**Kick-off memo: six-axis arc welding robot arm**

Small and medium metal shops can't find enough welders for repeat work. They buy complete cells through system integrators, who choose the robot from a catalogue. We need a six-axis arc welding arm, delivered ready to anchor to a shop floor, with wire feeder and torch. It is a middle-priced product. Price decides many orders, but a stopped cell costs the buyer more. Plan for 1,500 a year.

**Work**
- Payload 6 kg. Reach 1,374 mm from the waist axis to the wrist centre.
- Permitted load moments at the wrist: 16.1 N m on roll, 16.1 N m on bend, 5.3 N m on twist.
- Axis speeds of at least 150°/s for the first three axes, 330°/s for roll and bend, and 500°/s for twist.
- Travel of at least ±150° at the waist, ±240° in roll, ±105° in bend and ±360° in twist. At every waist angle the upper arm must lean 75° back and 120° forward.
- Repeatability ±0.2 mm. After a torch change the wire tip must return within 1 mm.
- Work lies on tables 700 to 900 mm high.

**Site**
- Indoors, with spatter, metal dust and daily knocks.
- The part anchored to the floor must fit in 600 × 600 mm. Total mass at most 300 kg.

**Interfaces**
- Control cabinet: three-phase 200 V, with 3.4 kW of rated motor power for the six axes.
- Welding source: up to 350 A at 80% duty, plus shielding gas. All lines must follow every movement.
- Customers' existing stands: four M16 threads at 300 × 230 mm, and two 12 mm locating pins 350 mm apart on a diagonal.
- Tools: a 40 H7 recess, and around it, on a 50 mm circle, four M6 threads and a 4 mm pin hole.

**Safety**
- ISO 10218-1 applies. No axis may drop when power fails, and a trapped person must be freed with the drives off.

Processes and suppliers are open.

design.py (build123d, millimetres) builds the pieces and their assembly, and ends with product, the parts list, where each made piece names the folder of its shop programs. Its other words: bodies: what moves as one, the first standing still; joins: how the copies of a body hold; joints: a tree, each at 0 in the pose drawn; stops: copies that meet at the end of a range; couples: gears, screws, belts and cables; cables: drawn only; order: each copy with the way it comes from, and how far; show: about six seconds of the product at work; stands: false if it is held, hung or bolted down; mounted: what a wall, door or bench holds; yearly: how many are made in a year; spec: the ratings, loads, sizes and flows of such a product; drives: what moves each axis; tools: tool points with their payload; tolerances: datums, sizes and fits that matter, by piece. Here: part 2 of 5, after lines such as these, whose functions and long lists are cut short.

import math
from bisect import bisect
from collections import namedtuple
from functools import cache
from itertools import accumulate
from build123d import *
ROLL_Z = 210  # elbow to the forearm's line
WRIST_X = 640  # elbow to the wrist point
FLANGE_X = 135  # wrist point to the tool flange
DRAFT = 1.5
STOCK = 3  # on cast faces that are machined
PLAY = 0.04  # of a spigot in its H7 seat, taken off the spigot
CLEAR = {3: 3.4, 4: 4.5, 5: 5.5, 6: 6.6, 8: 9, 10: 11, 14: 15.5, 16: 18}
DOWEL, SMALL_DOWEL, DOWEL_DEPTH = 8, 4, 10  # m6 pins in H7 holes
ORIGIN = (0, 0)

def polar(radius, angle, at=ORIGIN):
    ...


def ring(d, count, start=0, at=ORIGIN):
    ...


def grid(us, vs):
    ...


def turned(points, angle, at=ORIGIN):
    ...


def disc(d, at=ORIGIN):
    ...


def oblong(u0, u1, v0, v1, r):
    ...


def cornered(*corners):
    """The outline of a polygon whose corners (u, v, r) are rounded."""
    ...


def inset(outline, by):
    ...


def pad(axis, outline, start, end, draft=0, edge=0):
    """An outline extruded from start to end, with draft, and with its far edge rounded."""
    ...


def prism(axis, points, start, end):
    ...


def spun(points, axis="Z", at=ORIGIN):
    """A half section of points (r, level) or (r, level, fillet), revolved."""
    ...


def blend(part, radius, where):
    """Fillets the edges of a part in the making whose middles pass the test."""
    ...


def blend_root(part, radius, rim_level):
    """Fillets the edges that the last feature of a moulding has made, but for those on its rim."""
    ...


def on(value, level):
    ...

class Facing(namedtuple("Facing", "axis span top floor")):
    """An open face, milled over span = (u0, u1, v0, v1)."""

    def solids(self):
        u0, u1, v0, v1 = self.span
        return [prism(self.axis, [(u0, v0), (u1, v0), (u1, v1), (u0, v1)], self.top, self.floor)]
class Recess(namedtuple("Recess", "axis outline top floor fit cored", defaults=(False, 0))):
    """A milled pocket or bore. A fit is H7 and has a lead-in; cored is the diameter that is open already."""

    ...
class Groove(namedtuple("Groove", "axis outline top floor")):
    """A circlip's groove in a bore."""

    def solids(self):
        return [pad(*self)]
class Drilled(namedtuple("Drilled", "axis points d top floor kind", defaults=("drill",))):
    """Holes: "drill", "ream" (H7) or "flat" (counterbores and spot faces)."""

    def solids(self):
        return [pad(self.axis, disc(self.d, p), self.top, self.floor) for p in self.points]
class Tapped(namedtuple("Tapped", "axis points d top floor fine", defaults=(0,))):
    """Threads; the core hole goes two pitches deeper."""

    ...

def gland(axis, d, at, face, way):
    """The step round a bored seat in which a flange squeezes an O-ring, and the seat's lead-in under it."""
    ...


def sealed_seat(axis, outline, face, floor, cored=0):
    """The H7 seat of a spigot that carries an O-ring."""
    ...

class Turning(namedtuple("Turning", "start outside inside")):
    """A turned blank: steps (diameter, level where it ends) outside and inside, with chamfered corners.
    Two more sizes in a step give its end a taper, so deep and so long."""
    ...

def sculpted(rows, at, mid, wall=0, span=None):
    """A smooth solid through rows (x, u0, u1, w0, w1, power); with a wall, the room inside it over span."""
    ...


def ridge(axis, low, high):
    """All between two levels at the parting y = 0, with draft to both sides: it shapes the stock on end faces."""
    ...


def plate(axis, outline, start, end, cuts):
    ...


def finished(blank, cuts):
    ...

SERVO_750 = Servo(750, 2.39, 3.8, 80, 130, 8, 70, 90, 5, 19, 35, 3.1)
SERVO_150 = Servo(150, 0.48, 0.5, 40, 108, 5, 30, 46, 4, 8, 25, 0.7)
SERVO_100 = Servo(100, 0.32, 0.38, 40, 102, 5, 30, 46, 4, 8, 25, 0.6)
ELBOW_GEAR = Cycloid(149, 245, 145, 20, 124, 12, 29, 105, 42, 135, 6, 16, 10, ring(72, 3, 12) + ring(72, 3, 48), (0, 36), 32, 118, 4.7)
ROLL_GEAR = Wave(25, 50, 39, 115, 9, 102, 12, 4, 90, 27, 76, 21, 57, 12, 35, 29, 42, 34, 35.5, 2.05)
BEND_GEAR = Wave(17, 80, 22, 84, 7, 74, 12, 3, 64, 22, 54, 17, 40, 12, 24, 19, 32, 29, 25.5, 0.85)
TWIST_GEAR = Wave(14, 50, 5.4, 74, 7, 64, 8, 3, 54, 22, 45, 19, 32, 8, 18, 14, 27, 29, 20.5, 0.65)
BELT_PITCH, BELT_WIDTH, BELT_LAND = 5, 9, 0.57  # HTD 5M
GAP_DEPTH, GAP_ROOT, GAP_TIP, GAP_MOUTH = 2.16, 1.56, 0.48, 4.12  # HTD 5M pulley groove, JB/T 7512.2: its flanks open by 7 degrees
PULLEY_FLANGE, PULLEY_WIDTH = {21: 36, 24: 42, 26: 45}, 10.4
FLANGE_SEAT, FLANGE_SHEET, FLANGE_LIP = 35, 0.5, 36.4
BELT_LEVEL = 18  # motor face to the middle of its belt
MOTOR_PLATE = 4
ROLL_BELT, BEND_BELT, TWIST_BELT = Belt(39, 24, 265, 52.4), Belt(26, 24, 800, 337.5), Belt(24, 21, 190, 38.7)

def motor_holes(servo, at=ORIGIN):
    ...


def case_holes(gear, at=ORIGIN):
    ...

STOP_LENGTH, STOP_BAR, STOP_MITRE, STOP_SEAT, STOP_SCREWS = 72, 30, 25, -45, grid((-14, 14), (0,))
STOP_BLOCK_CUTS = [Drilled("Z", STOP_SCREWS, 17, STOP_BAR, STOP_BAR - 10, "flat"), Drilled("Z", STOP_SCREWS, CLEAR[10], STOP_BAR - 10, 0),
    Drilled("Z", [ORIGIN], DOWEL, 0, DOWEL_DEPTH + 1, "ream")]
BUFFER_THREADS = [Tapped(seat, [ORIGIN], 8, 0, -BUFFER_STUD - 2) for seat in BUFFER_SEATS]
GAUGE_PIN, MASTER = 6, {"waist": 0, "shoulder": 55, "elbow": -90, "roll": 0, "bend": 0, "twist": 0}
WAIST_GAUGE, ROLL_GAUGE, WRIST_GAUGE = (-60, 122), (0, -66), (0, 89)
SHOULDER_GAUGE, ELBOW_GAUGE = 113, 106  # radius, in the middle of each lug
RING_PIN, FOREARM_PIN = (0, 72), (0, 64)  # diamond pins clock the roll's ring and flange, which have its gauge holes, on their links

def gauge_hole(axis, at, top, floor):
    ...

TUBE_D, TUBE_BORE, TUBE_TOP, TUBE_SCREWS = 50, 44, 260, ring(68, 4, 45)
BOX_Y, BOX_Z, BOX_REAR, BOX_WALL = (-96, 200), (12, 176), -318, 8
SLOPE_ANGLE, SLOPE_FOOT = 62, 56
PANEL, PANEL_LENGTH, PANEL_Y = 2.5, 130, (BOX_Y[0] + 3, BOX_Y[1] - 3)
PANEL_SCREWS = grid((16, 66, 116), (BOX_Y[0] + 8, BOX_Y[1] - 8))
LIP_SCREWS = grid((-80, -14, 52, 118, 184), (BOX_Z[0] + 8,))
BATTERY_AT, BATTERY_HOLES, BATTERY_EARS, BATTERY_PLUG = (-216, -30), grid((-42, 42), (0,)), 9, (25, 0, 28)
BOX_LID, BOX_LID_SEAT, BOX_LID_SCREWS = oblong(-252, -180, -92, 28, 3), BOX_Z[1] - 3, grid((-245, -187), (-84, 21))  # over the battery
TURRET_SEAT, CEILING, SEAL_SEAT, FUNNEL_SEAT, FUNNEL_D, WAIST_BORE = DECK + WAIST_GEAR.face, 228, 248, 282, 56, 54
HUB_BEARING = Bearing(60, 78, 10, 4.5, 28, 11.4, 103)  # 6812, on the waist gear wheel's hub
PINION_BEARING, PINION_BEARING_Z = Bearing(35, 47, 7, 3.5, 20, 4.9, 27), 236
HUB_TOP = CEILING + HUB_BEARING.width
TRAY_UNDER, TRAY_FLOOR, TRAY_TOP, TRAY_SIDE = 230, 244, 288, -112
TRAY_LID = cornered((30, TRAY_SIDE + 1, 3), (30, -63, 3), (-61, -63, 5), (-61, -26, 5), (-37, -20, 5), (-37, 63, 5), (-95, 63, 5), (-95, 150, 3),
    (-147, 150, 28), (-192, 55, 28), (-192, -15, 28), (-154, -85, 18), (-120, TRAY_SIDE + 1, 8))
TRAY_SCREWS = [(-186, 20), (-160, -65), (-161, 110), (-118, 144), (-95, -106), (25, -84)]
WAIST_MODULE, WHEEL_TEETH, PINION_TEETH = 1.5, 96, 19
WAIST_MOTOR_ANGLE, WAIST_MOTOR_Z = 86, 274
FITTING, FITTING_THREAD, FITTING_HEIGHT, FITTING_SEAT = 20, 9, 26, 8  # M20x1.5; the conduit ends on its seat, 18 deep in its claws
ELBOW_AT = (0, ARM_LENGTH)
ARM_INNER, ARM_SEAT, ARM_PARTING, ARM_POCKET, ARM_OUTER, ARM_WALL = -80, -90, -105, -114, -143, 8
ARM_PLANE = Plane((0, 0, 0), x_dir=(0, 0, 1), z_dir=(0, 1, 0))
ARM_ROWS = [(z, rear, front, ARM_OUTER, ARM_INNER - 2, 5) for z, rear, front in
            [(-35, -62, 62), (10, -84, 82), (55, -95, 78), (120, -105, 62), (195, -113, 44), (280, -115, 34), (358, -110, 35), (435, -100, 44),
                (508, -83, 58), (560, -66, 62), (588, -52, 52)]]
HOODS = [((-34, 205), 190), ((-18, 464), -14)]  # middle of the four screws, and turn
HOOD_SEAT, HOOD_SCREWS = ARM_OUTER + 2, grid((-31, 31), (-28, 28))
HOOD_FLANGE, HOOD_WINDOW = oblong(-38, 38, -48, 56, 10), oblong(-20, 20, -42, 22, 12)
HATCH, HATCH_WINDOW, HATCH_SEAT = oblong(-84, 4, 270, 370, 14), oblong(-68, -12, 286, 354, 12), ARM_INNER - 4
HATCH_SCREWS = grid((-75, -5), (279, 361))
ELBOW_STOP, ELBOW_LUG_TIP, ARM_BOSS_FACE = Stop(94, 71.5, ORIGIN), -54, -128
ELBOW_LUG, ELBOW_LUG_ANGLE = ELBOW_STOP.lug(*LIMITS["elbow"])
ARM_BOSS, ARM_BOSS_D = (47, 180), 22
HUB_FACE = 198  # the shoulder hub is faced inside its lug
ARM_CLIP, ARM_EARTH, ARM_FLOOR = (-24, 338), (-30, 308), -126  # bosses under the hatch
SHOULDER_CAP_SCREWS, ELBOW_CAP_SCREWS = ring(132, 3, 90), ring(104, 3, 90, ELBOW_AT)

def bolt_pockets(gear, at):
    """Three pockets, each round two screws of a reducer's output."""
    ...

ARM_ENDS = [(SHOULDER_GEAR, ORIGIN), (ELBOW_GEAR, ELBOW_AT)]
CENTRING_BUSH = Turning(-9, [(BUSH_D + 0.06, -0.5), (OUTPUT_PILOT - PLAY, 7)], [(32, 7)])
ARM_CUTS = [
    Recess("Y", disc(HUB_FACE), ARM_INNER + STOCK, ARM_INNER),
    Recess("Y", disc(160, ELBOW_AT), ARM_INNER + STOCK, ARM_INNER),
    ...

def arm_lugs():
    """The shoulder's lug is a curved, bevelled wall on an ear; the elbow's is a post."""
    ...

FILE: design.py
@cache
def upper_arm_outer():
    with BuildPart() as arm:
        add(sculpted(ARM_ROWS, ARM_PLANE, ARM_PARTING))
        add(pad("Y", [(-44, 52, 12), (26, 62, 12), (-36, 128, 14)], ARM_OUTER - 2, ARM_OUTER + 4, 30), mode=Mode.SUBTRACT)  # scoop
        add(spun([(0, ARM_INNER + STOCK), (HUB_FACE / 2 - 4, ARM_INNER + STOCK), (HUB_FACE / 2, ARM_INNER - 1), (104, ARM_INNER - 1),
            (105, ARM_INNER - 2), (106, ARM_PARTING), (105.8, ARM_PARTING - 6, 6), (81, -131, 6), (79, ARM_OUTER - 4), (0, ARM_OUTER - 4)], "Y"))
        add(spun([(0, ARM_INNER + STOCK), (76, ARM_INNER + STOCK), (77, ARM_PARTING), (75.5, ARM_OUTER - 1, 9), (0, ARM_OUTER - 1)], "Y", ELBOW_AT))
        add(arm_lugs())
        add([pad("Y", disc(ARM_BOSS_D, ARM_BOSS), ARM_PARTING, end, DRAFT, 3) for end in (ARM_SEAT, ARM_BOSS_FACE)])
        add([pad("Y", pocket, ARM_OUTER - 5, ARM_POCKET - 2, 2, 3) for gear, at in ARM_ENDS for pocket in bolt_pockets(gear, at)], mode=Mode.SUBTRACT)
    return arm.part


@cache
def upper_arm_room():
    with BuildPart() as room:
        add(sculpted(ARM_ROWS, ARM_PLANE, ARM_PARTING, ARM_WALL, (88, 494)))
        add([pad("Y", turned(HOOD_WINDOW, turn, at), ARM_PARTING - 5, ARM_OUTER - 25, DRAFT) for at, turn in HOODS])
        add(pad("Y", HATCH_WINDOW, ARM_PARTING + 5, ARM_INNER + 22, DRAFT))
        add([pad("Y", disc(17, p), ARM_OUTER, ARM_FLOOR + STOCK, 4) for p in (ARM_CLIP, ARM_EARTH)], mode=Mode.SUBTRACT)
    return room.part


def make_upper_arm():
    return finished(upper_arm_outer() - upper_arm_room(), ARM_CUTS)


# ---------------------------------------------------------------- elbow housing
BARREL = (0, ROLL_Z)
HOUSING_NEAR, HOUSING_FAR, HOUSING_REAR, HOUSING_TOP = -48, 80, -110, 108
BARREL_D, BARREL_REAR, BARREL_FRONT, BARREL_PILOT = 160, 72, 209, 128
HOUSING = [(0, 0, 78), (192, 134, 16), (188, 190, 16), (58, 174, 16), (32, 121, -10), (-99, 95, 16), (-99, -46, 16)]
ELBOW_MOTOR_Y, ELBOW_INLET = -20, polar(48, 270)  # for grease
# One hatch in the far wall opens the roll belt and the harness junction. The junction goes in through it and is screwed to the
# near wall, with all its sockets toward the hatch
BELT_WINDOW = cornered((60, 60, 14), (128, 60, 12), (184, 127, 12), (184, 180, 12), (104, 180, 12), (60, 129, 12))
BELT_HATCH, BELT_HATCH_SCREWS = inset(BELT_WINDOW, -10.5), [(55, 96), (100, 55), (162, 93), (189, 156), (144, 185), (76, 155)]
JUNCTION, JUNCTION_SCREWS, JUNCTION_BOSS = oblong(64, 131, 64, 124, 6), [(78, 104), (120, 85)], 22
JUNCTION_SEAT, JUNCTION_FACE, SOCKET_DEPTH, PLUG_BACK, LARGE_PLUG, SMALL_PLUG = -20, 14, 8, 30, 13, 8.5
LARGE_SOCKETS = {"power trunk": (81, 87), "signal trunk": (116, 100), "elbow power": (73, 72)}
SMALL_SOCKETS = {"lamp": (70, 116), "valve": (81, 117), "twist power": (92, 117), "twist encoder": (103, 117), "roll power": (114, 117),
    "roll encoder": (125, 116), "bend encoder": (92, 106), "bend power": (103, 106), "elbow encoder": (90, 70), "feeder power": (101, 70),
    "feeder signal": (112, 70)}
ROLL_CLIP = (78, 176)  # takes the twist of the wrist's leads off their plugs
BARREL_MOUNTS = [((187, 206), -78), ((187, 245), -68)]  # for a user's cable clamp
VALVE_WALL = 7
LAMP_AT, VALVE_AT, HARNESS_INLETS = (-82, 72), (0, ROLL_Z + 12), [(146, 100), (171, 123)]
LAMP_SEAT, LAMP_WALL, LAMP_BOSS = HOUSING_NEAR + 6, 8, 42  # sunk, so that the arm's lug passes over the lens
# Pads inside the near wall widen toward the reducer's hub, so that its riser feeds the lamp's and the junction's bosses
FEED_PADS = [[(*ORIGIN, 26), *((*p, d / 2) for p in bosses)]
    for d, bosses in ((LAMP_BOSS, [LAMP_AT]), (JUNCTION_BOSS + 8, JUNCTION_SCREWS[::-1] + ELBOW_STOP.points([ORIGIN])))]
ZERO_MARKS = [[(x, z, 3) for x in (-96, -86)] for z in (-22, -10)]
ELBOW_CUP_SCREWS = ring(140, 4, 45)
REAR_WINDOW, REAR_PANEL, REAR_SCREWS = oblong(-22, 52, -22, 74, 10), oblong(-36, 66, -40, 92, 6), grid((-30, 60), (-33, 26, 85))
LID_WINDOW, LID, LID_SCREWS = oblong(-30, 14, -20, 48, 10), oblong(-44, 28, -34, 62, 6), grid((-38, 22), (-28, 56))
BRACKET_SCREWS = grid((-94, -62), (12, 32))
RING_SCREWS = ring(145, 6)
CROWN_SCREWS, CROWN_TOP = grid((146, 174), (0,)), ROLL_Z + 88
HOUSING_CUTS = [
    Recess("Y", disc(162), HOUSING_NEAR - 4, HOUSING_NEAR),
    *sealed_seat("Y", disc(ELBOW_GEAR.body), HOUSING_NEAR, HOUSING_NEAR + 13),
    Recess("Y", disc(SERVO_750.spigot), HOUSING_NEAR + 13, ELBOW_MOTOR_Y + 4, True),
    Tapped("Y", case_holes(ELBOW_GEAR), 6, HOUSING_NEAR, HOUSING_NEAR + 17),
    *ELBOW_STOP.cuts(HOUSING_NEAR - 4),
    gauge_hole("Y", polar(ELBOW_GAUGE, ELBOW_LUG_ANGLE + MASTER["elbow"]), HOUSING_NEAR - STOCK, HOUSING_NEAR + 4),
    *[cut for at, y in BARREL_MOUNTS for cut in (Drilled("Y", [at], 10, y - 8, y, "flat"), Tapped("Y", [at], 5, y, y + 6))],
    Drilled("Y", [LAMP_AT], 32, HOUSING_NEAR - 4, LAMP_SEAT, "flat"),
    Drilled("Y", [LAMP_AT], 22.5, LAMP_SEAT, LAMP_SEAT + LAMP_WALL + 2),
    Drilled("Y", HARNESS_INLETS, 32, HOUSING_NEAR - 4, HOUSING_NEAR - 1, "flat"),
    Tapped("Y", HARNESS_INLETS, FITTING, HOUSING_NEAR - 1, HOUSING_NEAR + 11, 1.5),
    Recess("Y", disc(162), HOUSING_FAR + 4, HOUSING_FAR, cored=110),
    Recess("Y", disc(112), ELBOW_MOTOR_Y + STOCK, ELBOW_MOTOR_Y, cored=66),
    *gland("Y", SERVO_750.spigot, ORIGIN, ELBOW_MOTOR_Y, -1),
    Tapped("Y", [ELBOW_INLET], 10, ELBOW_MOTOR_Y, HOUSING_NEAR + 14, 1),
    Recess("Y", inset(BELT_HATCH, -3), HOUSING_FAR + 4, HOUSING_FAR),
    Recess("Y", [(140, 52, 7), (198, 122, 7)], HOUSING_FAR + 4, HOUSING_FAR),  # the hatch's seat runs out below and leaves no fin
    Tapped("Y", BELT_HATCH_SCREWS, 4, HOUSING_FAR, HOUSING_FAR - 10),
    Drilled("Y", JUNCTION_SCREWS, 22, JUNCTION_SEAT + STOCK, JUNCTION_SEAT, "flat"),
    Tapped("Y", JUNCTION_SCREWS, 4, JUNCTION_SEAT, JUNCTION_SEAT - 10),
    Drilled("Y", [ROLL_CLIP], 10, HOUSING_FAR + 4, HOUSING_FAR, "flat"),
    Drilled("Y", [ROLL_CLIP], CLEAR[4], HOUSING_FAR, HOUSING_FAR - 10),
    Tapped("Y", motor_holes(SERVO_750), 5, ELBOW_MOTOR_Y, ELBOW_MOTOR_Y - 10),
    Tapped("Y", ELBOW_CUP_SCREWS, 4, HOUSING_FAR, HOUSING_FAR - 10),
    Facing("X", (-84, 84, 110, 295), BARREL_FRONT + 6, BARREL_FRONT),
    Recess("X", disc(BARREL_PILOT, BARREL), BARREL_FRONT, BARREL_FRONT - 5, True, 118),
    Tapped("X", turned(RING_SCREWS, 0, BARREL), 6, BARREL_FRONT, BARREL_FRONT - 14),
    Drilled("X", turned([RING_PIN], 0, BARREL), DOWEL, BARREL_FRONT, BARREL_FRONT - DOWEL_DEPTH, "ream"),
    Facing("X", (-54, 86, -64, 114), HOUSING_REAR - 6, HOUSING_REAR),
    Tapped("X", REAR_SCREWS, 4, HOUSING_REAR, HOUSING_REAR + 10),
    Drilled("X", [VALVE_AT], 40, BARREL_REAR - 8, BARREL_REAR, "flat"),
    Drilled("X", [VALVE_AT], 16.5, BARREL_REAR, BARREL_REAR + 12),
    Drilled("X", [VALVE_AT], 32, BARREL_REAR + 12, BARREL_REAR + VALVE_WALL, "flat"),
    Recess("Z", oblong(-126, 31, -42, 94, 9), HOUSING_TOP + 4, HOUSING_TOP),
    Tapped("Z", LID_SCREWS, 4, HOUSING_TOP, HOUSING_TOP - 10),
    Tapped("Z", BRACKET_SCREWS, 6, HOUSING_TOP, HOUSING_TOP - 14),
    Facing("Z", (128, 192, -24, 24), CROWN_TOP + 5.5, CROWN_TOP),
    Tapped("Z", CROWN_SCREWS, 6, CROWN_TOP, CROWN_TOP - 10),
]


@cache
def elbow_housing_outer():
    with BuildPart() as housing:
        add([pad("Y", HOUSING, 0, HOUSING_NEAR - STOCK, 1.1, 5), pad("Y", HOUSING, 0, HOUSING_FAR + STOCK, 1.1, 5)])
        add(spun([(0, BARREL_REAR - 4), (BARREL_D / 2, BARREL_REAR + 8, 10), (BARREL_D / 2, BARREL_FRONT + 10), (0, BARREL_FRONT + 10)], "X", BARREL))
        fillet(housing.edges(Select.NEW), 5)
        add([pad("Y", oblong(132, 188, ROLL_Z + 60, CROWN_TOP + STOCK, 7), 0, y, 3, 4) for y in (-18, 18)])
        fillet(housing.edges(Select.NEW), 3)
        add(ridge("X", -200, BARREL_FRONT + 5), mode=Mode.INTERSECT)
        add([pad("Y", mark, HOUSING_NEAR - STOCK, HOUSING_NEAR - 1.5, 15) for mark in ZERO_MARKS], mode=Mode.SUBTRACT)
    return housing.part


@cache
def elbow_housing_room():
    with BuildPart() as room:
        add(pad("Y", [(0, 0, 70), (192, 134, 9), (188, 190, 9), (58, 174, 9), (32, 118, -18), (-93, 91, 9), (-93, -46, 9)], HOUSING_NEAR + 8,
            HOUSING_FAR - 8))
        add(pad("Y", disc(156), HOUSING_NEAR, ELBOW_MOTOR_Y + STOCK, 3, 3), mode=Mode.SUBTRACT)
        add(pad("Y", ELBOW_STOP.points(oblong(-27, 27, -30, 24, 10)), HOUSING_NEAR, ELBOW_MOTOR_Y + 1, 3, 3), mode=Mode.SUBTRACT)
        add([pad("Y", outline, HOUSING_NEAR, LAMP_SEAT + LAMP_WALL, 3, 3) for outline in FEED_PADS], mode=Mode.SUBTRACT)
        add([pad("Y", disc(JUNCTION_BOSS, p), HOUSING_NEAR, JUNCTION_SEAT + 2, 4) for p in JUNCTION_SCREWS], mode=Mode.SUBTRACT)
        add(spun([(0, BARREL_REAR + 8), (73, BARREL_REAR + 15, 5), (73, BARREL_FRONT - 30), (62, BARREL_FRONT - 19), (62, BARREL_FRONT + 40),
            (0, BARREL_FRONT + 40)], "X", BARREL))
        add(pad("X", oblong(-28, 28, ROLL_Z - 75.5, ROLL_Z, 12), 150, BARREL_FRONT + 40))  # the roll motor passes here
        add(pad("Y", disc(122), 40, HOUSING_FAR + 30, DRAFT))
        add(pad("Y", BELT_WINDOW, 40, HOUSING_FAR + 20, DRAFT))
        add(pad("X", REAR_WINDOW, -90, HOUSING_REAR - 12))
        add(pad("Z", LID_WINDOW, 90, HOUSING_TOP + 8))
    return room.part


def make_elbow_housing():
    return finished(elbow_housing_outer() - elbow_housing_room(), HOUSING_CUTS)


# ---------------------------------------------------------------- forearm
ROLL_SEAT = BARREL_FRONT + 9
FOREARM_X, FOREARM_FOOT, FOREARM_D, FOREARM_PILOT, FOREARM_WALL = 250, 9, 146, 46, 5
WRIST_AT, BEND_SEAT, DECK_Z = (WRIST_X, 0), 85, 96
BEND_MOTOR = (WRIST_X - BEND_BELT.centres, 0)
FOREARM_PLANE = Plane((0, 0, 0), x_dir=(1, 0, 0), z_dir=(0, -1, 0))
FOREARM_ROWS = [(x, low, 134, -half, half, 4.5) for x, low, half in [(253, -34, 51), (335, -9, 51), (420, 17, 50), (497, 40, 49), (545, 54, 49),
    (590, 71, 48), (636, 76, 46)]]
FOREARM_SCREWS = [polar(65, a + b) for a in (0, 180) for b in (-24, 0, 24)]
COVER_SCREWS = grid((272, 366, 480, 586), (-35, 35))
BEND_PLATE_SCREWS = grid((BEND_MOTOR[0] - 8, BEND_MOTOR[0] + 22), (-31, 31))
PLUG_BLOCK_X, PLUG_BLOCK_HEIGHT = (504, 544), 20  # the wrist motors' plugs lie in the belt guard's trough, between two clamps
PLUG_BLOCK_SCREWS = grid((PLUG_BLOCK_X[0] + 10, PLUG_BLOCK_X[1] - 10), (0,))
LEAD_WINDOW, LEAD_CLAMPS = oblong(402, 464, -12, 12, 6), {(14, 9.5): (474, 0), (9, 4.6): (556, 0)}  # each bundle's size, and its clamp's screw
TROUGH_SCREWS = [*PLUG_BLOCK_SCREWS, *LEAD_CLAMPS.values()]
NOSE = WRIST_X + 50
NOSE_GAUGE = gauge_hole("X", WRIST_GAUGE, NOSE, NOSE - 7)
GUIDE_X, GUIDE_SEAT, GUIDE_SCREWS = 482, 33, grid((482,), (-34, 34))
FOREARM_CUTS = [
    Facing("Z", (240, 695, -56, 56), DECK_Z + 5, DECK_Z),
    Tapped("Z", COVER_SCREWS + BEND_PLATE_SCREWS + TROUGH_SCREWS, 4, DECK_Z, DECK_Z - 10),
    Recess("Z", disc(104, WRIST_AT), BEND_SEAT - 19, BEND_SEAT - 11),
    Recess("Z", disc(BEND_GEAR.d + 2, WRIST_AT), BEND_SEAT - 11, BEND_SEAT),
    Recess("Z", disc(BEND_GEAR.body, WRIST_AT), BEND_SEAT, DECK_Z + 1, True),
    Tapped("Z", case_holes(BEND_GEAR, WRIST_AT), 3, BEND_SEAT, BEND_SEAT + 7),
    Recess("Z", oblong(GUIDE_X - 11, GUIDE_X + 16, -56, 56, 9), GUIDE_SEAT - 5, GUIDE_SEAT),
    Tapped("Z", GUIDE_SCREWS, 4, GUIDE_SEAT, GUIDE_SEAT + 10),
    Facing("X", (-76, 76, -76, 100), FOREARM_X - 6, FOREARM_X),
    Recess("X", disc(FOREARM_PILOT), FOREARM_X, FOREARM_X + 6.3, True, 36),
    Drilled("X", FOREARM_SCREWS + [ROLL_GAUGE], 6.6, FOREARM_X, FOREARM_X + FOREARM_FOOT + 4),
    Drilled("X", [FOREARM_PIN], DOWEL, FOREARM_X, FOREARM_X + FOREARM_FOOT + 5, "ream"),
    *[Recess("Y", oblong(FOREARM_X + FOREARM_FOOT, FOREARM_X + 34, -46, 46, 9), 76 * side, 53 * side) for side in (-1, 1)],
]


@cache
def forearm_outer():
    with BuildPart() as forearm:
        add(sculpted(FOREARM_ROWS, FOREARM_PLANE, 0) & ridge("X", FOREARM_X + 4, 900))
        r, back, front = FOREARM_D / 2, FOREARM_X - 10, FOREARM_X + FOREARM_FOOT  # the foot's front rim is cast with a chamfer
        add(spun([(0, back), (r, back), (r, front - 1), (r - 6, front + 5), (0, front + 5)], "X") & ridge("X", FOREARM_X - 5, front + 3))
        add([pad("Y", oblong(FOREARM_X + 2, 326, -48, 20, 7), 0, y, 2, 5) for y in (-34, 34)])
        add([pad("Y", oblong(GUIDE_X - 12, GUIDE_X + 12, GUIDE_SEAT - 3, 70, 6), 0, y, DRAFT, 3) for y in (-42, 42)])
        add(pad("Z", disc(2 * (NOSE - WRIST_X), WRIST_AT), 60, 120) & ridge("Z", BEND_SEAT - 15, 200))
        add(ridge("Z", -200, DECK_Z + 4), mode=Mode.INTERSECT)
    return forearm.part


@cache
def forearm_room():
    with BuildPart() as room:
        add(sculpted(FOREARM_ROWS, FOREARM_PLANE, 0, FOREARM_WALL, (FOREARM_X + 12, 552)) & ridge("Z", -200, DECK_Z - 7))
        add(pad("X", disc(40), FOREARM_X - 35, FOREARM_X + 20))
        add([pad("Z", window, 70, DECK_Z + 10) for window in (oblong(BEND_MOTOR[0] - 25, BEND_MOTOR[0] + 30, -23, 23, 6), LEAD_WINDOW)])
        add(pad("Z", disc(38, BEND_MOTOR), 20, DECK_Z - SERVO_150.length - 4, 0, 4))
    return room.part


def make_forearm():
    return finished(forearm_outer() - forearm_room(), FOREARM_CUTS + [NOSE_GAUGE])


COVER_TOP, COVER_WALL = DECK_Z + 39, 3
COVER = [(338, -25, 20), (WRIST_X, 0, 47), (338, 25, 20)]
COVER_HUMP = oblong(257, 342, -48, 48, 16)
COVER_SEAT = DECK_Z + 22
COVER_CORNER, BOSS_ROOT, RIB_ROOT = COVER_WALL / 2, 0.75, 0.6  # inside radii: between walls, and at the roots of bosses and ribs
# A rib ties each boss to the side wall, the rear ones to the hump's corners
COVER_RIBS = [[(x, y, 1.2), (x - 10 * (x < COVER[0][0]), y * 1.5, 1.2)] for x, y in COVER_SCREWS]


def forearm_cover_outer():
    with BuildPart() as cover:
        add(pad("Z", COVER, DECK_Z, COVER_TOP, 3, 13))
        add(pad("Z", COVER_HUMP, DECK_Z, COVER_TOP + 2, 3, 11))
        blend_root(cover, COVER_CORNER, DECK_Z)
    return cover.part


def forearm_cover_room():
    with BuildPart() as room:
        add(pad("Z", inset(COVER, COVER_WALL), DECK_Z, COVER_TOP - COVER_WALL, 3, 10))
        add(pad("Z", inset(COVER_HUMP, COVER_WALL), DECK_Z, COVER_TOP + 2 - COVER_WALL, 3, 8))
        blend_root(room, COVER_CORNER + COVER_WALL, DECK_Z)
        add([pad("Z", disc(11.6, p), COVER_TOP + 2, DECK_Z - 1, 2) for p in COVER_SCREWS], mode=Mode.SUBTRACT)
        blend_root(room, BOSS_ROOT, DECK_Z)
        add([pad("Z", rib, COVER_TOP + 2, DECK_Z - 1, 0.6) for rib in COVER_RIBS], mode=Mode.SUBTRACT)
        blend_root(room, RIB_ROOT, DECK_Z)
    return room.part


def make_forearm_cover():
    with BuildPart() as cover:
        add(forearm_cover_outer())
        add(forearm_cover_room(), mode=Mode.SUBTRACT)
        add(forearm_cover_wells(), mode=Mode.SUBTRACT)
    return cover.part


def forearm_cover_wells():
    return [spun([(0, DECK_Z), (2.25, DECK_Z), (2.5, COVER_SEAT), (4, COVER_SEAT), (4.3, COVER_TOP + 4), (0, COVER_TOP + 4)], "Z", p)
        for p in COVER_SCREWS]


# A guard shuts in the bend belt and its pulley wherever leads lie above the deck. They run in its trough, and the twist motor's
# make a slack loop on its roof, which winds and unwinds with the bend
BELT_GUARD_WALL, BELT_GUARD_TOP, BELT_GUARD_REAR = 1.8, DECK_Z + 27, 394
BELT_GUARD_CORNER, BELT_GUARD_ROUND = 0.5 * BELT_GUARD_WALL, 1.5 * BELT_GUARD_WALL  # where its walls meet, inside and outside
BELT_GUARD, TROUGH = [(596, -34.5, -8), (WRIST_X, 0, 40.5), (596, 34.5, -8)], oblong(400, 605, -11.5, 11.5, 5)
TROUGH_FLOOR, PLUG_Z = DECK_Z + BELT_GUARD_WALL, DECK_Z + 16
BELT_GUARD_OUTLINE = [(BELT_GUARD_REAR - 8, -22.5, 4), *BELT_GUARD, (BELT_GUARD_REAR - 8, 22.5, 4)]
BELT_GUARD_MOUTH = Plane((BELT_GUARD_REAR, 0, DECK_Z), x_dir=(1, 0, 0)).rotated((0, 95, 0))  # it leans 5 degrees for the mould's shut-off


def belt_guard_outer():
    with BuildPart() as guard:
        add(pad("Z", BELT_GUARD_OUTLINE, DECK_Z, BELT_GUARD_TOP, 1))
        add(pad("Z", TROUGH, BELT_GUARD_TOP, TROUGH_FLOOR, 1, BELT_GUARD_CORNER), mode=Mode.SUBTRACT)
        blend(guard, BELT_GUARD_ROUND, lambda p: on(p.Z, BELT_GUARD_TOP))
        split(bisect_by=BELT_GUARD_MOUTH)
    return guard.part


def belt_guard_room():
    roof = BELT_GUARD_TOP - BELT_GUARD_WALL
    with BuildPart() as room:
        add(pad("Z", inset(BELT_GUARD_OUTLINE, BELT_GUARD_WALL), DECK_Z, roof, 1))
        add(pad("Z", inset(TROUGH, -BELT_GUARD_WALL), BELT_GUARD_TOP, DECK_Z, 1), mode=Mode.SUBTRACT)
        blend(room, BELT_GUARD_CORNER, lambda p: on(p.Z, roof))
        add([pad("Z", hole, DECK_Z, TROUGH_FLOOR + 1, 1) for hole in (inset(LEAD_WINDOW, 2), *(disc(CLEAR[4], p) for p in TROUGH_SCREWS))])
        add(pad("Z", disc(20, WRIST_AT), roof, BELT_GUARD_TOP + 1, 1))
        split(bisect_by=BELT_GUARD_MOUTH)
    return room.part


def make_belt_guard():
    with BuildPart() as guard:
        add(belt_guard_outer())
        add(belt_guard_room(), mode=Mode.SUBTRACT)
    return guard.part


# ---------------------------------------------------------------- wrist
WRIST_SEAT = BEND_SEAT - BEND_GEAR.face
TWIST_SEAT, HEAD_FRONT = 100, 112
TWIST_MOTOR, TWIST_MOTOR_X = (0, TWIST_BELT.centres), TWIST_SEAT - TWIST_GEAR.hub_end - BELT_LEVEL
HEAD_REAR = TWIST_MOTOR_X + MOTOR_PLATE

TWIST_PLATE_SCREWS = grid((-31, 31), (-12, 11))
BEND_OUTPUT_SCREWS = ring(BEND_GEAR.out_circle, BEND_GEAR.out_screws, 180)[1:]  # the twist motor's leads pass where the twelfth would be
BEND_COLLAR, BEND_BORE = 28, 14.5
BELT_SIGHT, SIGHT_FACE = (72, 24), 32  # the twist belt is guided on and its tension is measured here
WRIST_CUTS = [
    Facing("X", (-46, 46, -46, 100), HEAD_FRONT + 4, HEAD_FRONT),
    Recess("X", disc(TWIST_GEAR.d + 2), HEAD_FRONT, TWIST_SEAT),
    Recess("X", disc(TWIST_GEAR.body), TWIST_SEAT, TWIST_SEAT - TWIST_GEAR.depth - 1, True),
    Tapped("X", case_holes(TWIST_GEAR), 3, TWIST_SEAT, TWIST_SEAT - 8),
    Recess("Z", oblong(-46, 80, -46, 46, 11), WRIST_SEAT + 7, WRIST_SEAT + 3),
    Recess("Z", disc(BEND_GEAR.output), WRIST_SEAT + 3, WRIST_SEAT, True),
    Drilled("Z", BEND_OUTPUT_SCREWS, 3.4, WRIST_SEAT, WRIST_SEAT - 8),
    Recess("Z", disc(BEND_COLLAR), WRIST_SEAT, WRIST_SEAT - 2, True),
    Drilled("Z", [ORIGIN], 17, WRIST_SEAT - 2, WRIST_SEAT - 8),
    Recess("Z", oblong(-52, HEAD_REAR - 4, -24, 24, 11), 18, WRIST_SEAT - 6),
    Recess("Z", disc(48), 30, WRIST_SEAT - 4.5),
    Recess("Z", [(-46, 0, 7), (0, 0, 7)], WRIST_SEAT - 6, WRIST_SEAT - 1.5),  # the motor's leads slide in along this groove
    Recess("X", oblong(-56, 56, -56, 21, 11), HEAD_REAR - 5, HEAD_REAR),
    Recess("X", oblong(-24, 24, 0, WRIST_SEAT - 6, 8.5), HEAD_REAR - 16, HEAD_REAR),
    Recess("X", [(0, 0, 21.8), (*TWIST_MOTOR, 21.8)], HEAD_REAR, TWIST_SEAT - 19),
    Drilled("X", motor_holes(SERVO_100, TWIST_MOTOR)[:2], 8, HEAD_REAR, HEAD_REAR + 3, "flat"),
    Tapped("X", TWIST_PLATE_SCREWS, 4, HEAD_REAR, HEAD_REAR + 10),
    gauge_hole("X", WRIST_GAUGE, HEAD_FRONT - 3, 82),
    Drilled("Y", [BELT_SIGHT], 22, SIGHT_FACE + 12, SIGHT_FACE, "flat"),
    Tapped("Y", [BELT_SIGHT], 16, SIGHT_FACE, SIGHT_FACE - 14, 1.5),
]


def wrist_body_casting():
    with BuildPart() as wrist:
        add(pad("X", [(0, 0, 44), (*TWIST_MOTOR, 30)], 40, 130) & ridge("X", HEAD_REAR - 3, HEAD_FRONT + 3))
        add([pad("Y", cornered((-34, 46, 10), (62, 20, 10), (74, WRIST_SEAT + 6, 10), (-34, WRIST_SEAT + 6, 8)), 0, y, DRAFT, 6) for y in (-33, 33)])
        add([pad("Y", oblong(84, 108, 50, 95, 8), 0, y, 3, 5) for y in (-14, 14)])
        fillet(wrist.edges(Select.NEW), 3)
    return wrist.part


def make_wrist_body():
    return finished(wrist_body_casting(), WRIST_CUTS)


WRIST_COVER, WRIST_COVER_WALL, WRIST_COVER_SCREWS = oblong(-23.5, 23.5, 15.2, 60.5, 6), 2, grid((-12, 12), (-14,))
WRIST_COVER_LENGTH = SERVO_100.length + 4


def wrist_cover_outer():
    return pad("Z", WRIST_COVER, 0, WRIST_COVER_LENGTH, 0.6, 4.5) + pad("Z", oblong(-22, 22, -27, 26, 6), 0, WRIST_COVER_WALL, 2)


def wrist_cover_room():
    motor = pad("Z", inset(WRIST_COVER, WRIST_COVER_WALL), 0, WRIST_COVER_LENGTH - WRIST_COVER_WALL, 0.6, 2.5)
    return [motor, pad("Z", oblong(-34, 34, 49.7, 75, 6), 0, 88, 3), *(pad("Z", disc(4.5, p), 0, WRIST_COVER_WALL + 1) for p in WRIST_COVER_SCREWS)]


def make_wrist_cover():
    with BuildPart() as cover:
        add(wrist_cover_outer())
        add(wrist_cover_room(), mode=Mode.SUBTRACT)
    return cover.part


# ---------------------------------------------------------------- lids, plates and brackets of sheet
LID_SHEET, CAP_SHEET, GUARD_SHEET, BEND_RADIUS, GUARD_RADIUS = 2, 3, 4, 1.3, 4
CLINCH_HOLE = 5.4  # for a self-clinching nut M4
PLUGS, PLUG_SCREWS = [(68, 62), (68, 135)], grid((-51.5, 51.5), (-16, 16))  # size 16B housings
WELD_SOCKET, WELD_SCREWS, GAS_INLET = (66, -42), grid((-28, 28), (0,)), (56, 8)
SENSE_HOLE = (112, 20)  # for the hose to the pressure switch
LIP_LENGTH = SLOPE_FOOT - BOX_Z[0] - 1
PANEL_NUTS = [p for at in PLUGS for p in turned(PLUG_SCREWS, 0, at)] + turned(WELD_SCREWS, 0, WELD_SOCKET)
SPARE_HOLE = (24, 14)
LIP = Plane.XY.rotated((0, SLOPE_ANGLE - 90, 0))  # u runs up the panel's lip to its fold, v along y
SPARE_PLATE, SPARE_WINDOW, SPARE_SCREWS = oblong(-31, -5, 47, 165, 2), oblong(-26, -10, 64, 148, 3), grid((-25, -11), (54, 158))
PANEL_CUTS = [
    *[Recess("Z", turned(oblong(-43, 43, -18, 18, 3), 0, at), PANEL, 0) for at in PLUGS],
    Drilled("Z", PANEL_SCREWS, 4.5, PANEL, 0), Drilled("Z", [WELD_SOCKET], 24, PANEL, 0), Drilled("Z", [GAS_INLET], 12.5, PANEL, 0),
    Drilled("Z", PANEL_NUTS, CLINCH_HOLE, PANEL, 0), Drilled("Z", [SENSE_HOLE], 8, PANEL, 0), Drilled("Z", [SPARE_HOLE], 16.5, PANEL, 0),
]
LOOP_HOLES, GUARD_SCREWS = grid((-73.5,), (-4, 38)), grid((-117,), (-8, 42))
GUARD_X, GUARD_Y, GUARD_HEIGHT = (-130, -94, -24), (-20, 54), 124
BUNDLE, GUARD_CLIPS = 20, Tapped("X", grid((17,), (35, 55)), 4, GUARD_X[1], GUARD_X[1] + GUARD_SHEET + 1)
TRAY_LID_CUTS = [Drilled("Z", points, d, CAP_SHEET, 0) for points, d in ((TRAY_SCREWS, 4.5), (LOOP_HOLES, 30), (GUARD_SCREWS, CLINCH_HOLE))]
FEEDER_SOCKET, FEEDER_PLUG = (4, 50), 34
STANDOFFS, STANDOFF_LENGTH = [polar(53, a) for a in (-45, -15, -165)], 40  # a ratchet reaches all three from the belt hatch
ROLL_MOTOR, ROLL_MOTOR_X = (0, -ROLL_BELT.centres), BARREL_FRONT - 4 - STANDOFF_LENGTH - MOTOR_PLATE
TORCH_Z, TORCH_SCREWS, HOLDER_X, HOLDER_Z = 172, grid((262, 294), (0,)), (180, 204), (108, 130)


def bent(points, y0, y1, thickness, radius=BEND_RADIUS):
    """Sheet bent along y: points (x, z) give its side view, first along one face, then back along the other."""
    with BuildPart() as part:
        with BuildSketch(Plane.XZ.offset(-y1)) as side:
            Polygon(*[p[:2] for p in points], align=None)
            for x, z, corner in (p for p in points if len(p) == 3):
                fillet(side.vertices().sort_by_distance((x, z, 0))[0], radius + thickness * (corner == "outer"))
        extrude(amount=y1 - y0, dir=(0, -1, 0))
    return part.part


def lip_cuts(lip):
    return [Drilled(lip, [(z - SLOPE_FOOT, y) for y, z in LIP_SCREWS], 5, PANEL, 0), Drilled(lip, SPARE_SCREWS, CLINCH_HOLE, PANEL, 0),
        Recess(lip, SPARE_WINDOW, PANEL, 0)]


def make_connector_panel():
    angle = 90 - SLOPE_ANGLE
    tip = polar(LIP_LENGTH, 180 + angle)
    blank = bent([(PANEL_LENGTH, 0), (PANEL_LENGTH, PANEL), (-PANEL * math.tan(math.radians(angle / 2)), PANEL, "outer"),
        polar(PANEL, 90 + angle, tip), tip, (0, 0, "inner")], *PANEL_Y, PANEL)
    return finished(blank, PANEL_CUTS + lip_cuts(LIP))


def make_loop_guard():
    (heel, web, nose), top, t = GUARD_X, GUARD_HEIGHT, GUARD_SHEET
    blank = bent([(heel, 0), (web + t, 0, "outer"), (web + t, top - t, "inner"), (nose, top - t), (nose, top), (web, top, "outer"), (web, t, "inner"),
        (heel, t)], *GUARD_Y, t, GUARD_RADIUS)
    return finished(blank, [Drilled("Z", GUARD_SCREWS, 4.5, t, 0), GUARD_CLIPS])


def lid(outline, screws, *more, thickness=LID_SHEET, d=4.5):
    return plate("Z", outline, 0, thickness, [Drilled("Z", screws, d, thickness, 0), *more])


def make_tray_lid():
    return plate("Z", TRAY_LID, 0, CAP_SHEET, TRAY_LID_CUTS)


def make_box_lid():
    return lid(BOX_LID, BOX_LID_SCREWS + turned(BATTERY_HOLES, 90, BATTERY_AT))


def make_spare_plate():
    return lid(SPARE_PLATE, SPARE_SCREWS)


def stop_block_bar():
    half, lean = STOP_BAR / 2, math.tan(math.radians(STOP_MITRE))
    return prism("Z", [(side * (STOP_LENGTH / 2 + v * lean), v) for side in (1, -1) for v in (-side * half, side * half)], 0, STOP_BAR)


def make_stop_block():
    return finished(stop_block_bar(), STOP_BLOCK_CUTS + BUFFER_THREADS)


def make_shoulder_cap():
    return lid(disc(152), SHOULDER_CAP_SCREWS, thickness=CAP_SHEET)


def make_elbow_cap():
    return lid(disc(124, ELBOW_AT), ELBOW_CAP_SCREWS)


def make_arm_hatch():
    return lid(HATCH, HATCH_SCREWS)


def make_belt_hatch():
    return lid(BELT_HATCH, BELT_HATCH_SCREWS)


def make_elbow_panel():
    return lid(REAR_PANEL, REAR_SCREWS, Drilled("Z", [FEEDER_SOCKET], 20.5, LID_SHEET, 0))


def make_elbow_lid():
    return lid(LID, LID_SCREWS)


def make_crown_plate():
    return lid(oblong(136, 184, -12, 12, 4), CROWN_SCREWS, thickness=MOTOR_PLATE, d=6.6)


def make_clamp_plate():
    return lid(oblong(250, 306, -14, 14, 3), TORCH_SCREWS, thickness=MOTOR_PLATE, d=6.6)


def motor_plate_cuts(motor, screws, slide, screw=4):
    """The motor's seat, and slots in which the plate slides to tension the belt."""
    slots = [Recess("Z", [(*polar(way, slide, p), CLEAR[screw] / 2) for way in (1, -1)], MOTOR_PLATE, 0) for p in screws]
    return [*slots, Drilled("Z", [motor], SERVO_100.spigot + 0.3, MOTOR_PLATE, 0), Tapped("Z", motor_holes(SERVO_100, motor), 4, MOTOR_PLATE, -1)]


ROLL_PLATE_CUTS = motor_plate_cuts(ROLL_MOTOR, STANDOFFS, 90, 6)
BEND_PLATE_CUTS = motor_plate_cuts(BEND_MOTOR, BEND_PLATE_SCREWS, 0)
TWIST_PLATE_CUTS = motor_plate_cuts(TWIST_MOTOR, TWIST_PLATE_SCREWS, 90) + [Tapped("Z", WRIST_COVER_SCREWS, 4, MOTOR_PLATE, -1)]


def make_roll_motor_plate():
    low, far, near = ((*p, 7.5) for p in STANDOFFS)
    outline = [(-16, -68, 6), (16, -68, 6), (27, -58, -5), low, far, (0, 0, -18), near, (-low[0], *low[1:]), (-27, -58, -5)]
    return plate("Z", outline, 0, MOTOR_PLATE, ROLL_PLATE_CUTS)


def make_bend_motor_plate():
    return plate("Z", oblong(BEND_MOTOR[0] - 22, BEND_MOTOR[0] + 30, -38, 38, 4), 0, MOTOR_PLATE, BEND_PLATE_CUTS)


def make_twist_motor_plate():
    outline = cornered((-24, -28, 8), (24, -28, 8), (38, -17, 6), (38, 19, 4), (23, 19, 2), (23, 61, 8), (-23, 61, 8), (-23, 19, 2), (-38, 19, 4),
        (-38, -17, 6))
    return plate("Z", outline, 0, MOTOR_PLATE, TWIST_PLATE_CUTS)


GUIDE_THICK = 12
GUIDE_CUTS = [Recess("Z", [(0, -16, 18), (0, 4, 18)], GUIDE_THICK, 0), Drilled("Y", [(y, GUIDE_THICK / 2) for _, y in GUIDE_SCREWS], 4.5, GUIDE_SEAT,
    GUIDE_SEAT - 9)]


def make_cable_guide():
    ear = GUIDE_SEAT - 8
    outline = [(0, -16, 26), (29, ear - 3, -3), (39, ear + 2, 2), (39, GUIDE_SEAT - 2, 2), (-39, GUIDE_SEAT - 2, 2), (-39, ear + 2, 2),
        (-29, ear - 3, -3)]
    return plate("Z", outline, 0, GUIDE_THICK, GUIDE_CUTS)


# ---------------------------------------------------------------- motor cups and conduit hoods
CUP_SHEET, CUP_CORNER = 1.5, 14
Cup = namedtuple("Cup", "d depth flange cuts")
SHOULDER_CUP = Cup(156, 174, 188, [Drilled("Z", ring(176, 4, -56.25), 4.5, CUP_SHEET, -1)])
ELBOW_CUP = Cup(122, 46, 152, [Drilled("Z", ELBOW_CUP_SCREWS, 4.5, CUP_SHEET, -1)])


def motor_cup(cup):
    r, t = cup.d / 2, CUP_SHEET
    shell = spun([(0, cup.depth), (r, cup.depth, CUP_CORNER), (r, 0, 2 + t), (cup.flange / 2, 0), (cup.flange / 2, t), (r + t, t, 2),
        (r + t, cup.depth + t, CUP_CORNER + t), (0, cup.depth + t)])
    return finished(shell, cup.cuts)


def make_shoulder_motor_cover():
    return motor_cup(SHOULDER_CUP)


def make_elbow_motor_cover():
    return motor_cup(ELBOW_CUP)


HOOD_WALL, HOOD_HEIGHT = 3, 26
HOOD_CORNER = HOOD_WALL / 2  # between wall and flange
CONDUIT, CONDUIT_ROOT, CONDUIT_LANES, HOOD_MOUTH = 18, 15, (9.5, -9.5), (39, 12.5)
HOOD_POSTS = [p for p in HOOD_SCREWS if p[1] > 0]


def conduit_hood_outer():
    with BuildPart() as hood:
        add(pad("Z", oblong(-25, 25, -46, 54, 14), 0, HOOD_HEIGHT, 4, 9))
        add(pad("Z", HOOD_FLANGE, 0, HOOD_WALL, 4))
        blend_root(hood, HOOD_CORNER, 0)
        add(pad("Z", inset(HOOD_FLANGE, -1), 0, HOOD_WALL) - pad("Z", HOOD_FLANGE, 0, HOOD_WALL, 4, 1.5), mode=Mode.SUBTRACT)  # rounds the rim
        add([pad("Z", disc(10, p), 1, HOOD_HEIGHT - 1, 1) for p in HOOD_POSTS])
        blend_root(hood, RIB_ROOT, 0)
        add([pad("Z", [(u, v, 1.3), (u * 0.6, v, 1.3)], 1, HOOD_HEIGHT - 2, 0.6) for u, v in HOOD_POSTS])
    return hood.part


def conduit_hood_room():
    """A comb across the mouth locks in a corrugation of each conduit."""
    v, height = HOOD_MOUTH
    notches = [pad("Y", [(u, height, CONDUIT_ROOT / 2), (u, -8, CONDUIT_ROOT / 2 + 0.3)], v - 5, v + 5) for u in CONDUIT_LANES]
    inside = pad("Z", oblong(-22, 22, -43, 80, 11), 0, HOOD_HEIGHT - HOOD_WALL, 4, 6)
    with BuildPart() as room:
        add(inside)
        add(pad("Z", [(-26, v, 1.25), (26, v, 1.25)], HOOD_HEIGHT, -1, 0.6), mode=Mode.SUBTRACT)
        blend_root(room, RIB_ROOT, 0)
        add([notch & inside for notch in notches])
    return [room.part, *(pad("Z", disc(5, p), 0, HOOD_HEIGHT, 0.6) for p in HOOD_SCREWS)]


def make_conduit_hood():
    with BuildPart() as hood:
        add(conduit_hood_outer())
        add(conduit_hood_room(), mode=Mode.SUBTRACT)
    return hood.part


# ---------------------------------------------------------------- turned pieces
BACKLASH = 0.08


def gear_blank(turning, teeth, z0, z1):
    """A turned blank with involute gaps, 20 degrees; a tooth stands on +x."""
    pitch = WAIST_MODULE * teeth / 2
    root, tip, base = pitch - 1.25 * WAIST_MODULE, pitch + 1.2 * WAIST_MODULE, pitch * math.cos(math.radians(20))
    involute = lambda r: math.tan(a := math.acos(min(base / r, 1))) - a
    half = lambda r: 90 / teeth + math.degrees(BACKLASH / 2 / pitch + involute(r) - involute(pitch))
    low = max(root, base)
    flanks = [[polar(r, 180 / teeth + side * half(r)) for r in (low, (low + tip) / 2, tip)] for side in (-1, 1)]
    floor = [flanks[0][0], *([polar(root, 180 / teeth + side * half(base)) for side in (-1, 1)] if base > root else []), flanks[1][0]]
    gap = Face(Wire([*(Edge.make_three_point_arc(*f) for f in flanks), Edge.make_line(flanks[0][2], flanks[1][2]),
        *(Edge.make_line(a, b) for a, b in zip(floor, floor[1:]))]))
    with BuildPart() as gear:
        add(turning.solid())
        with BuildSketch(Plane.XY.offset(z0)):
            with PolarLocations(0, teeth):
                add(gap)
        extrude(amount=z1 - z0, dir=(0, 0, 1), mode=Mode.SUBTRACT)
    return gear.part


WHEEL_HUB, WHEEL_SEAT, WHEEL_TOP, WHEEL_SCREWS = 84, 209, 220, ring(74, 6)
WHEEL_JOURNAL = HUB_BEARING.bore + 0.024  # m5
WAIST_WHEEL = Turning(206, [(WAIST_MODULE * (WHEEL_TEETH + 2), WHEEL_TOP), (64, CEILING), (WHEEL_JOURNAL, HUB_TOP)],
    [(WHEEL_HUB, WHEEL_SEAT), (WAIST_BORE - 1, HUB_TOP)])
WHEEL_CUTS = [Drilled("Z", WHEEL_SCREWS, 5.5, WHEEL_TOP, WHEEL_SEAT - 1)]
# The funnel lines the turret's bore, and its spout reaches into the tube: dirt falls through, and never onto the seal
HARNESS_BORE = 40
WAIST_FUNNEL = Turning(TUBE_TOP - 12, [(TUBE_BORE - 1, TUBE_TOP + 2), (FUNNEL_D + 0.1, FUNNEL_SEAT), (WAIST_BORE - 0.4, TRAY_TOP + 6)],
    [(HARNESS_BORE, TRAY_TOP + 6, 3, 8)])
PINION_TOP, PINION_NECK = 268, (24, 220, PINION_BEARING_Z - 1)  # the hob runs out over the neck
PINION_JOURNAL, PINION_SHOULDER = PINION_BEARING.bore + 0.016, PINION_BEARING_Z + PINION_BEARING.width  # m5
WAIST_PINION = Turning(205, [(WAIST_MODULE * (PINION_TEETH + 2), PINION_NECK[2]), (PINION_JOURNAL, PINION_SHOULDER), (38, PINION_TOP)],
    [(6.6, WAIST_MOTOR_Z - SERVO_750.reach), (SERVO_750.shaft, PINION_TOP)])
KEY, KEYWAY, KEYWAY_LENGTH = 6, 12.3, 26  # DIN 6885 on a 19 mm shaft
KEY_RELIEF = (25.2, WAIST_PINION.inside[0][1], PINION_TOP - KEYWAY_LENGTH)  # the slotting tool runs out into this groove
ROLL_RING = Turning(BARREL_FRONT - 4, [(BARREL_PILOT - PLAY, BARREL_FRONT), (BARREL_D, 229)], [(ROLL_GEAR.body, ROLL_SEAT), (ROLL_GEAR.d + 2, 229)])
ROLL_RING_CUTS = [Tapped("Z", case_holes(ROLL_GEAR), 4, ROLL_SEAT, ROLL_SEAT - 9), Drilled("Z", RING_SCREWS, 11, 229, 222, "flat"),
    Drilled("Z", RING_SCREWS, 6.6, 222, BARREL_FRONT - 1),
    Tapped("Z", STANDOFFS, 6, BARREL_FRONT - 4, BARREL_FRONT + 5), gauge_hole("Z", ROLL_GAUGE, 229, 219),
    Drilled("Z", [RING_PIN], DOWEL, BARREL_FRONT, BARREL_FRONT + DOWEL_DEPTH + 1, "ream")]
ROLL_FACE, ROLL_TUBE_D = ROLL_SEAT + ROLL_GEAR.face, 26
ROLL_FLANGE = Turning(231, [(FOREARM_D, FOREARM_X), (FOREARM_PILOT - PLAY, FOREARM_X + 4)], [(116, ROLL_FACE - 3), (ROLL_GEAR.output, ROLL_FACE),
    (ROLL_TUBE_D, FOREARM_X + 4)])
ROLL_OUTPUT_SCREWS = ring(ROLL_GEAR.out_circle, ROLL_GEAR.out_screws)
ROLL_FLANGE_CUTS = [Drilled("Z", ROLL_OUTPUT_SCREWS, 8, FOREARM_X, ROLL_FACE + 6, "flat"), Drilled("Z", ROLL_OUTPUT_SCREWS, 4.5, ROLL_FACE + 6,
    ROLL_FACE - 1), Tapped("Z", FOREARM_SCREWS, 6, FOREARM_X, FOREARM_X - 13), gauge_hole("Z", ROLL_GAUGE, FOREARM_X, ROLL_FLANGE.start),
    Drilled("Z", [FOREARM_PIN], DOWEL, FOREARM_X, FOREARM_X - DOWEL_DEPTH, "ream")]
TUBE_PRESS = 0.08  # the forearm shuts in the roll tube's collar as well, and the bend reducer the bend tube's
ROLL_TUBE = Turning(160, [(ROLL_TUBE_D - 2, ROLL_FACE), (ROLL_TUBE_D + TUBE_PRESS, FOREARM_X + 4), (FOREARM_PILOT - 1, FOREARM_X + 6)],
    [(20, FOREARM_X + 6)])
# The bend reducer's output bears on this tube's collar, and so holds it square
BEND_TUBE = Turning(WRIST_SEAT - 2, [(BEND_COLLAR + TUBE_PRESS, WRIST_SEAT), (17, BELT_GUARD_TOP + 1)], [(BEND_BORE, BELT_GUARD_TOP + 1)])
TWIST_FACE, FLANGE_RECESS = TWIST_SEAT + TWIST_GEAR.face, FLANGE_X - 4.4
TOOL_FLANGE = Turning(TWIST_FACE - 3, [(63, FLANGE_X)], [(TWIST_GEAR.output, TWIST_FACE), (20, FLANGE_RECESS), (40, FLANGE_X)])
TWIST_OUTPUT_SCREWS, TOOL_SCREWS, TOOL_PIN = ring(TWIST_GEAR.out_circle, TWIST_GEAR.out_screws), ring(50, 4, 45), polar(25, 90)
TOOL_FLANGE_CUTS = [Drilled("Z", TWIST_OUTPUT_SCREWS, 6, FLANGE_RECESS, TWIST_FACE + 7, "flat"),
    Drilled("Z", TWIST_OUTPUT_SCREWS, 3.4, TWIST_FACE + 7, TWIST_FACE - 1),
    Tapped("Z", TOOL_SCREWS, 6, FLANGE_X, FLANGE_X - 12), Tapped("Z", ring(50, 4, 22.5), 5, FLANGE_X, FLANGE_X - 8),
    Drilled("Z", [TOOL_PIN], SMALL_DOWEL, FLANGE_X, FLANGE_X - DOWEL_DEPTH, "ream")]


def make_waist_wheel():
    return finished(gear_blank(WAIST_WHEEL, WHEEL_TEETH, WAIST_WHEEL.start, WHEEL_TOP), WHEEL_CUTS)


def make_waist_funnel():
    return finished(WAIST_FUNNEL.solid(), [])


def keyway(z0, z1):
    return prism("Z", [(0, -KEY / 2), (KEYWAY, -KEY / 2), (KEYWAY, KEY / 2), (0, KEY / 2)], z0, z1)


def make_waist_pinion():
    return unit([gear_blank(WAIST_PINION, PINION_TEETH, WAIST_PINION.start, PINION_NECK[1])],
        [sleeve(40, *PINION_NECK), rod(*KEY_RELIEF), keyway(PINION_TOP - KEYWAY_LENGTH, PINION_TOP)])


def make_centring_bush():
    return finished(CENTRING_BUSH.solid(), [])


def make_roll_ring():
    return finished(ROLL_RING.solid(), ROLL_RING_CUTS)


def make_roll_flange():
    return finished(ROLL_FLANGE.solid(), ROLL_FLANGE_CUTS)


def make_roll_tube():
    return finished(ROLL_TUBE.solid(), [])


def make_bend_tube():
    return finished(BEND_TUBE.solid(), [])


def make_tool_flange():
    return finished(TOOL_FLANGE.solid(), TOOL_FLANGE_CUTS)


def pulley_d(teeth):
    return round(teeth * BELT_PITCH / math.pi - 2 * BELT_LAND, 2)


def toothed(teeth):
    """Outline of a pulley: each groove is a tip radius, a root radius and a tip radius, with straight flanks between them."""
    r = pulley_d(teeth) / 2
    half = math.degrees(math.asin(GAP_MOUTH / 2 / (r - GAP_TIP)))
    groove = [(*polar(r - GAP_TIP, -half), GAP_TIP), (r - GAP_DEPTH + GAP_ROOT, 0, -GAP_ROOT), (*polar(r - GAP_TIP, half), GAP_TIP)]
    return [circle for k in range(teeth) for circle in turned(groove, 360 * k / teeth)]


def pulley(gear, belt, middle, flanged=False, longer=0):
    """Section, blank and cuts of the pulley on a reducer's input hub; its teeth lie about middle."""
    back, front, d = middle - 6 - longer, max(middle + 6, 3 - gear.hub_end) + longer, pulley_d(belt.teeth)
    outside = [(FLANGE_SEAT, middle - PULLEY_WIDTH / 2), (d + 2, middle + PULLEY_WIDTH / 2), (FLANGE_SEAT, front)] if flanged else [(d, front)]
    blank = Turning(back, outside, [(gear.hub_circle + 6.5, -gear.hub_end - 3), (gear.bore, -gear.hub_end), (gear.hub, front)])
    return toothed(belt.teeth), blank, [Drilled("Z", ring(gear.hub_circle, 6), 3.2, -gear.hub_end - 3, 1 - gear.hub_end)]


def pulley_piece(outline, blank, cuts):
    bar = pad("Z", outline, blank.start, blank.outside[-1][1])
    return finished(bar & blank.solid() if len(blank.outside) > 1 else bar - blank.bore(), cuts)


ROLL_PULLEY = pulley(ROLL_GEAR, ROLL_BELT, ROLL_MOTOR_X + BELT_LEVEL - ROLL_SEAT)
BEND_PULLEY = pulley(BEND_GEAR, BEND_BELT, -BEND_GEAR.hub_end, True)
TWIST_PULLEY = pulley(TWIST_GEAR, TWIST_BELT, -TWIST_GEAR.hub_end)


def make_roll_pulley():
    return pulley_piece(*ROLL_PULLEY)


def make_bend_pulley():
    blank, inside = BEND_PULLEY[1], PULLEY_WIDTH / 2 + FLANGE_SHEET
    lips = [(blank.start, -BEND_GEAR.hub_end - inside), (inside - BEND_GEAR.hub_end, blank.outside[-1][1])]
    return unit([pulley_piece(*BEND_PULLEY), *(sleeve(FLANGE_LIP, FLANGE_SEAT - 1.6, *lip) for lip in lips)])


def make_twist_pulley():
    return pulley_piece(*TWIST_PULLEY)


# ---------------------------------------------------------------- feeder pivot and torch holder
PIVOT, PIVOT_FACE, PIVOT_GLAND, FEEDER_Y = (-78, 172), 80, 44, (88, 134)
BRACKET_BACK, BRACKET_PARTING, BRACKET_FOOT = PIVOT_FACE - 12, PIVOT_FACE - 6, HOUSING_TOP + 11
LOCK_RADIUS, LOCK_ANGLE, FEEDER_SWIVEL = 42, 66, 50  # from standing to hanging
LOCK_AT = polar(LOCK_RADIUS, LOCK_ANGLE, PIVOT)
LOCK_SLOT = [polar(LOCK_RADIUS, LOCK_ANGLE - 0.7 - (FEEDER_SWIVEL - 1.4) * k / 3, PIVOT) for k in range(4)]  # its ends stop the lock screw
PIVOT_SCREWS = ring(35, 3, 66)
PIVOT_FRONT, PIVOT_BACK = PIVOT_FACE - 4, PIVOT_FACE - 18  # two bearings 6804 lie between a shoulder and a circlip, inside and outside
INTERNAL_CIRCLIP_GROOVE = 33.7  # DIN 472, 32 x 1.2
BRACKET_CUTS = [
    Facing("Y", (-110, -24, 100, 225), PIVOT_FACE + 2, PIVOT_FACE),
    Recess("Y", disc(32, PIVOT), PIVOT_FACE, PIVOT_BACK, True),
    Recess("Y", disc(29, PIVOT), PIVOT_BACK, PIVOT_BACK - 8),
    Groove("Y", disc(INTERNAL_CIRCLIP_GROOVE, PIVOT), PIVOT_FRONT + 1.3, PIVOT_FRONT),
    *[Recess("Y", [(*a, 3.6), (*b, 3.6)], PIVOT_FACE, BRACKET_BACK - 1) for a, b in zip(LOCK_SLOT, LOCK_SLOT[1:])],
    Drilled("Y", [PIVOT], 50, PIVOT_GLAND - 2, PIVOT_GLAND, "flat"),
    Tapped("Y", [PIVOT], 32, PIVOT_GLAND, PIVOT_GLAND + 11, 1.5),
    Facing("Z", (-110, -44, 0, 84), HOUSING_TOP - 4, HOUSING_TOP),
    Drilled("Z", BRACKET_SCREWS, 6.6, HOUSING_TOP, BRACKET_FOOT + 4),
    Recess("Z", oblong(-120, -36, -12, 40, 11), BRACKET_FOOT + 4, BRACKET_FOOT),
]
PIVOT_SHAFT = Turning(PIVOT_BACK - 4, [(20.01, PIVOT_FRONT), (22, FEEDER_Y[0] - 4), (44, FEEDER_Y[0])], [(14, FEEDER_Y[0])])
PIVOT_GROOVE = (19, PIVOT_BACK - 1.3, PIVOT_BACK)  # DIN 471, 20 x 1.2
PIVOT_SHAFT_CUTS = [Drilled("Z", [(u, -v) for u, v in PIVOT_SCREWS], 3.4, FEEDER_Y[0], FEEDER_Y[0] - 5)]
SENSOR_SCREWS, SENSOR_PINS, TORCH_PINS = grid((0,), (-11, 11)), grid((0,), (-18.5, 18.5)), grid((271, 304), (0,))
HOLDER_MOUNT, HOLDER_SIDE = [(180, 66), (173, 86)], -12  # two screws for a seam sensor
HOLDER = cornered((HOLDER_X[0] - 2, -24, 6), (HOLDER_X[1], -24, 6), (HOLDER_X[1], 42, 20), (184, 92, 14), (198, HOLDER_Z[0] - 2, 14),
    (312, HOLDER_Z[0] - 2, 5), (312, HOLDER_Z[1] + 2, 5), (184, HOLDER_Z[1] + 2, 20), (154, 98, 20), (HOLDER_X[0] - 2, 38, 14))
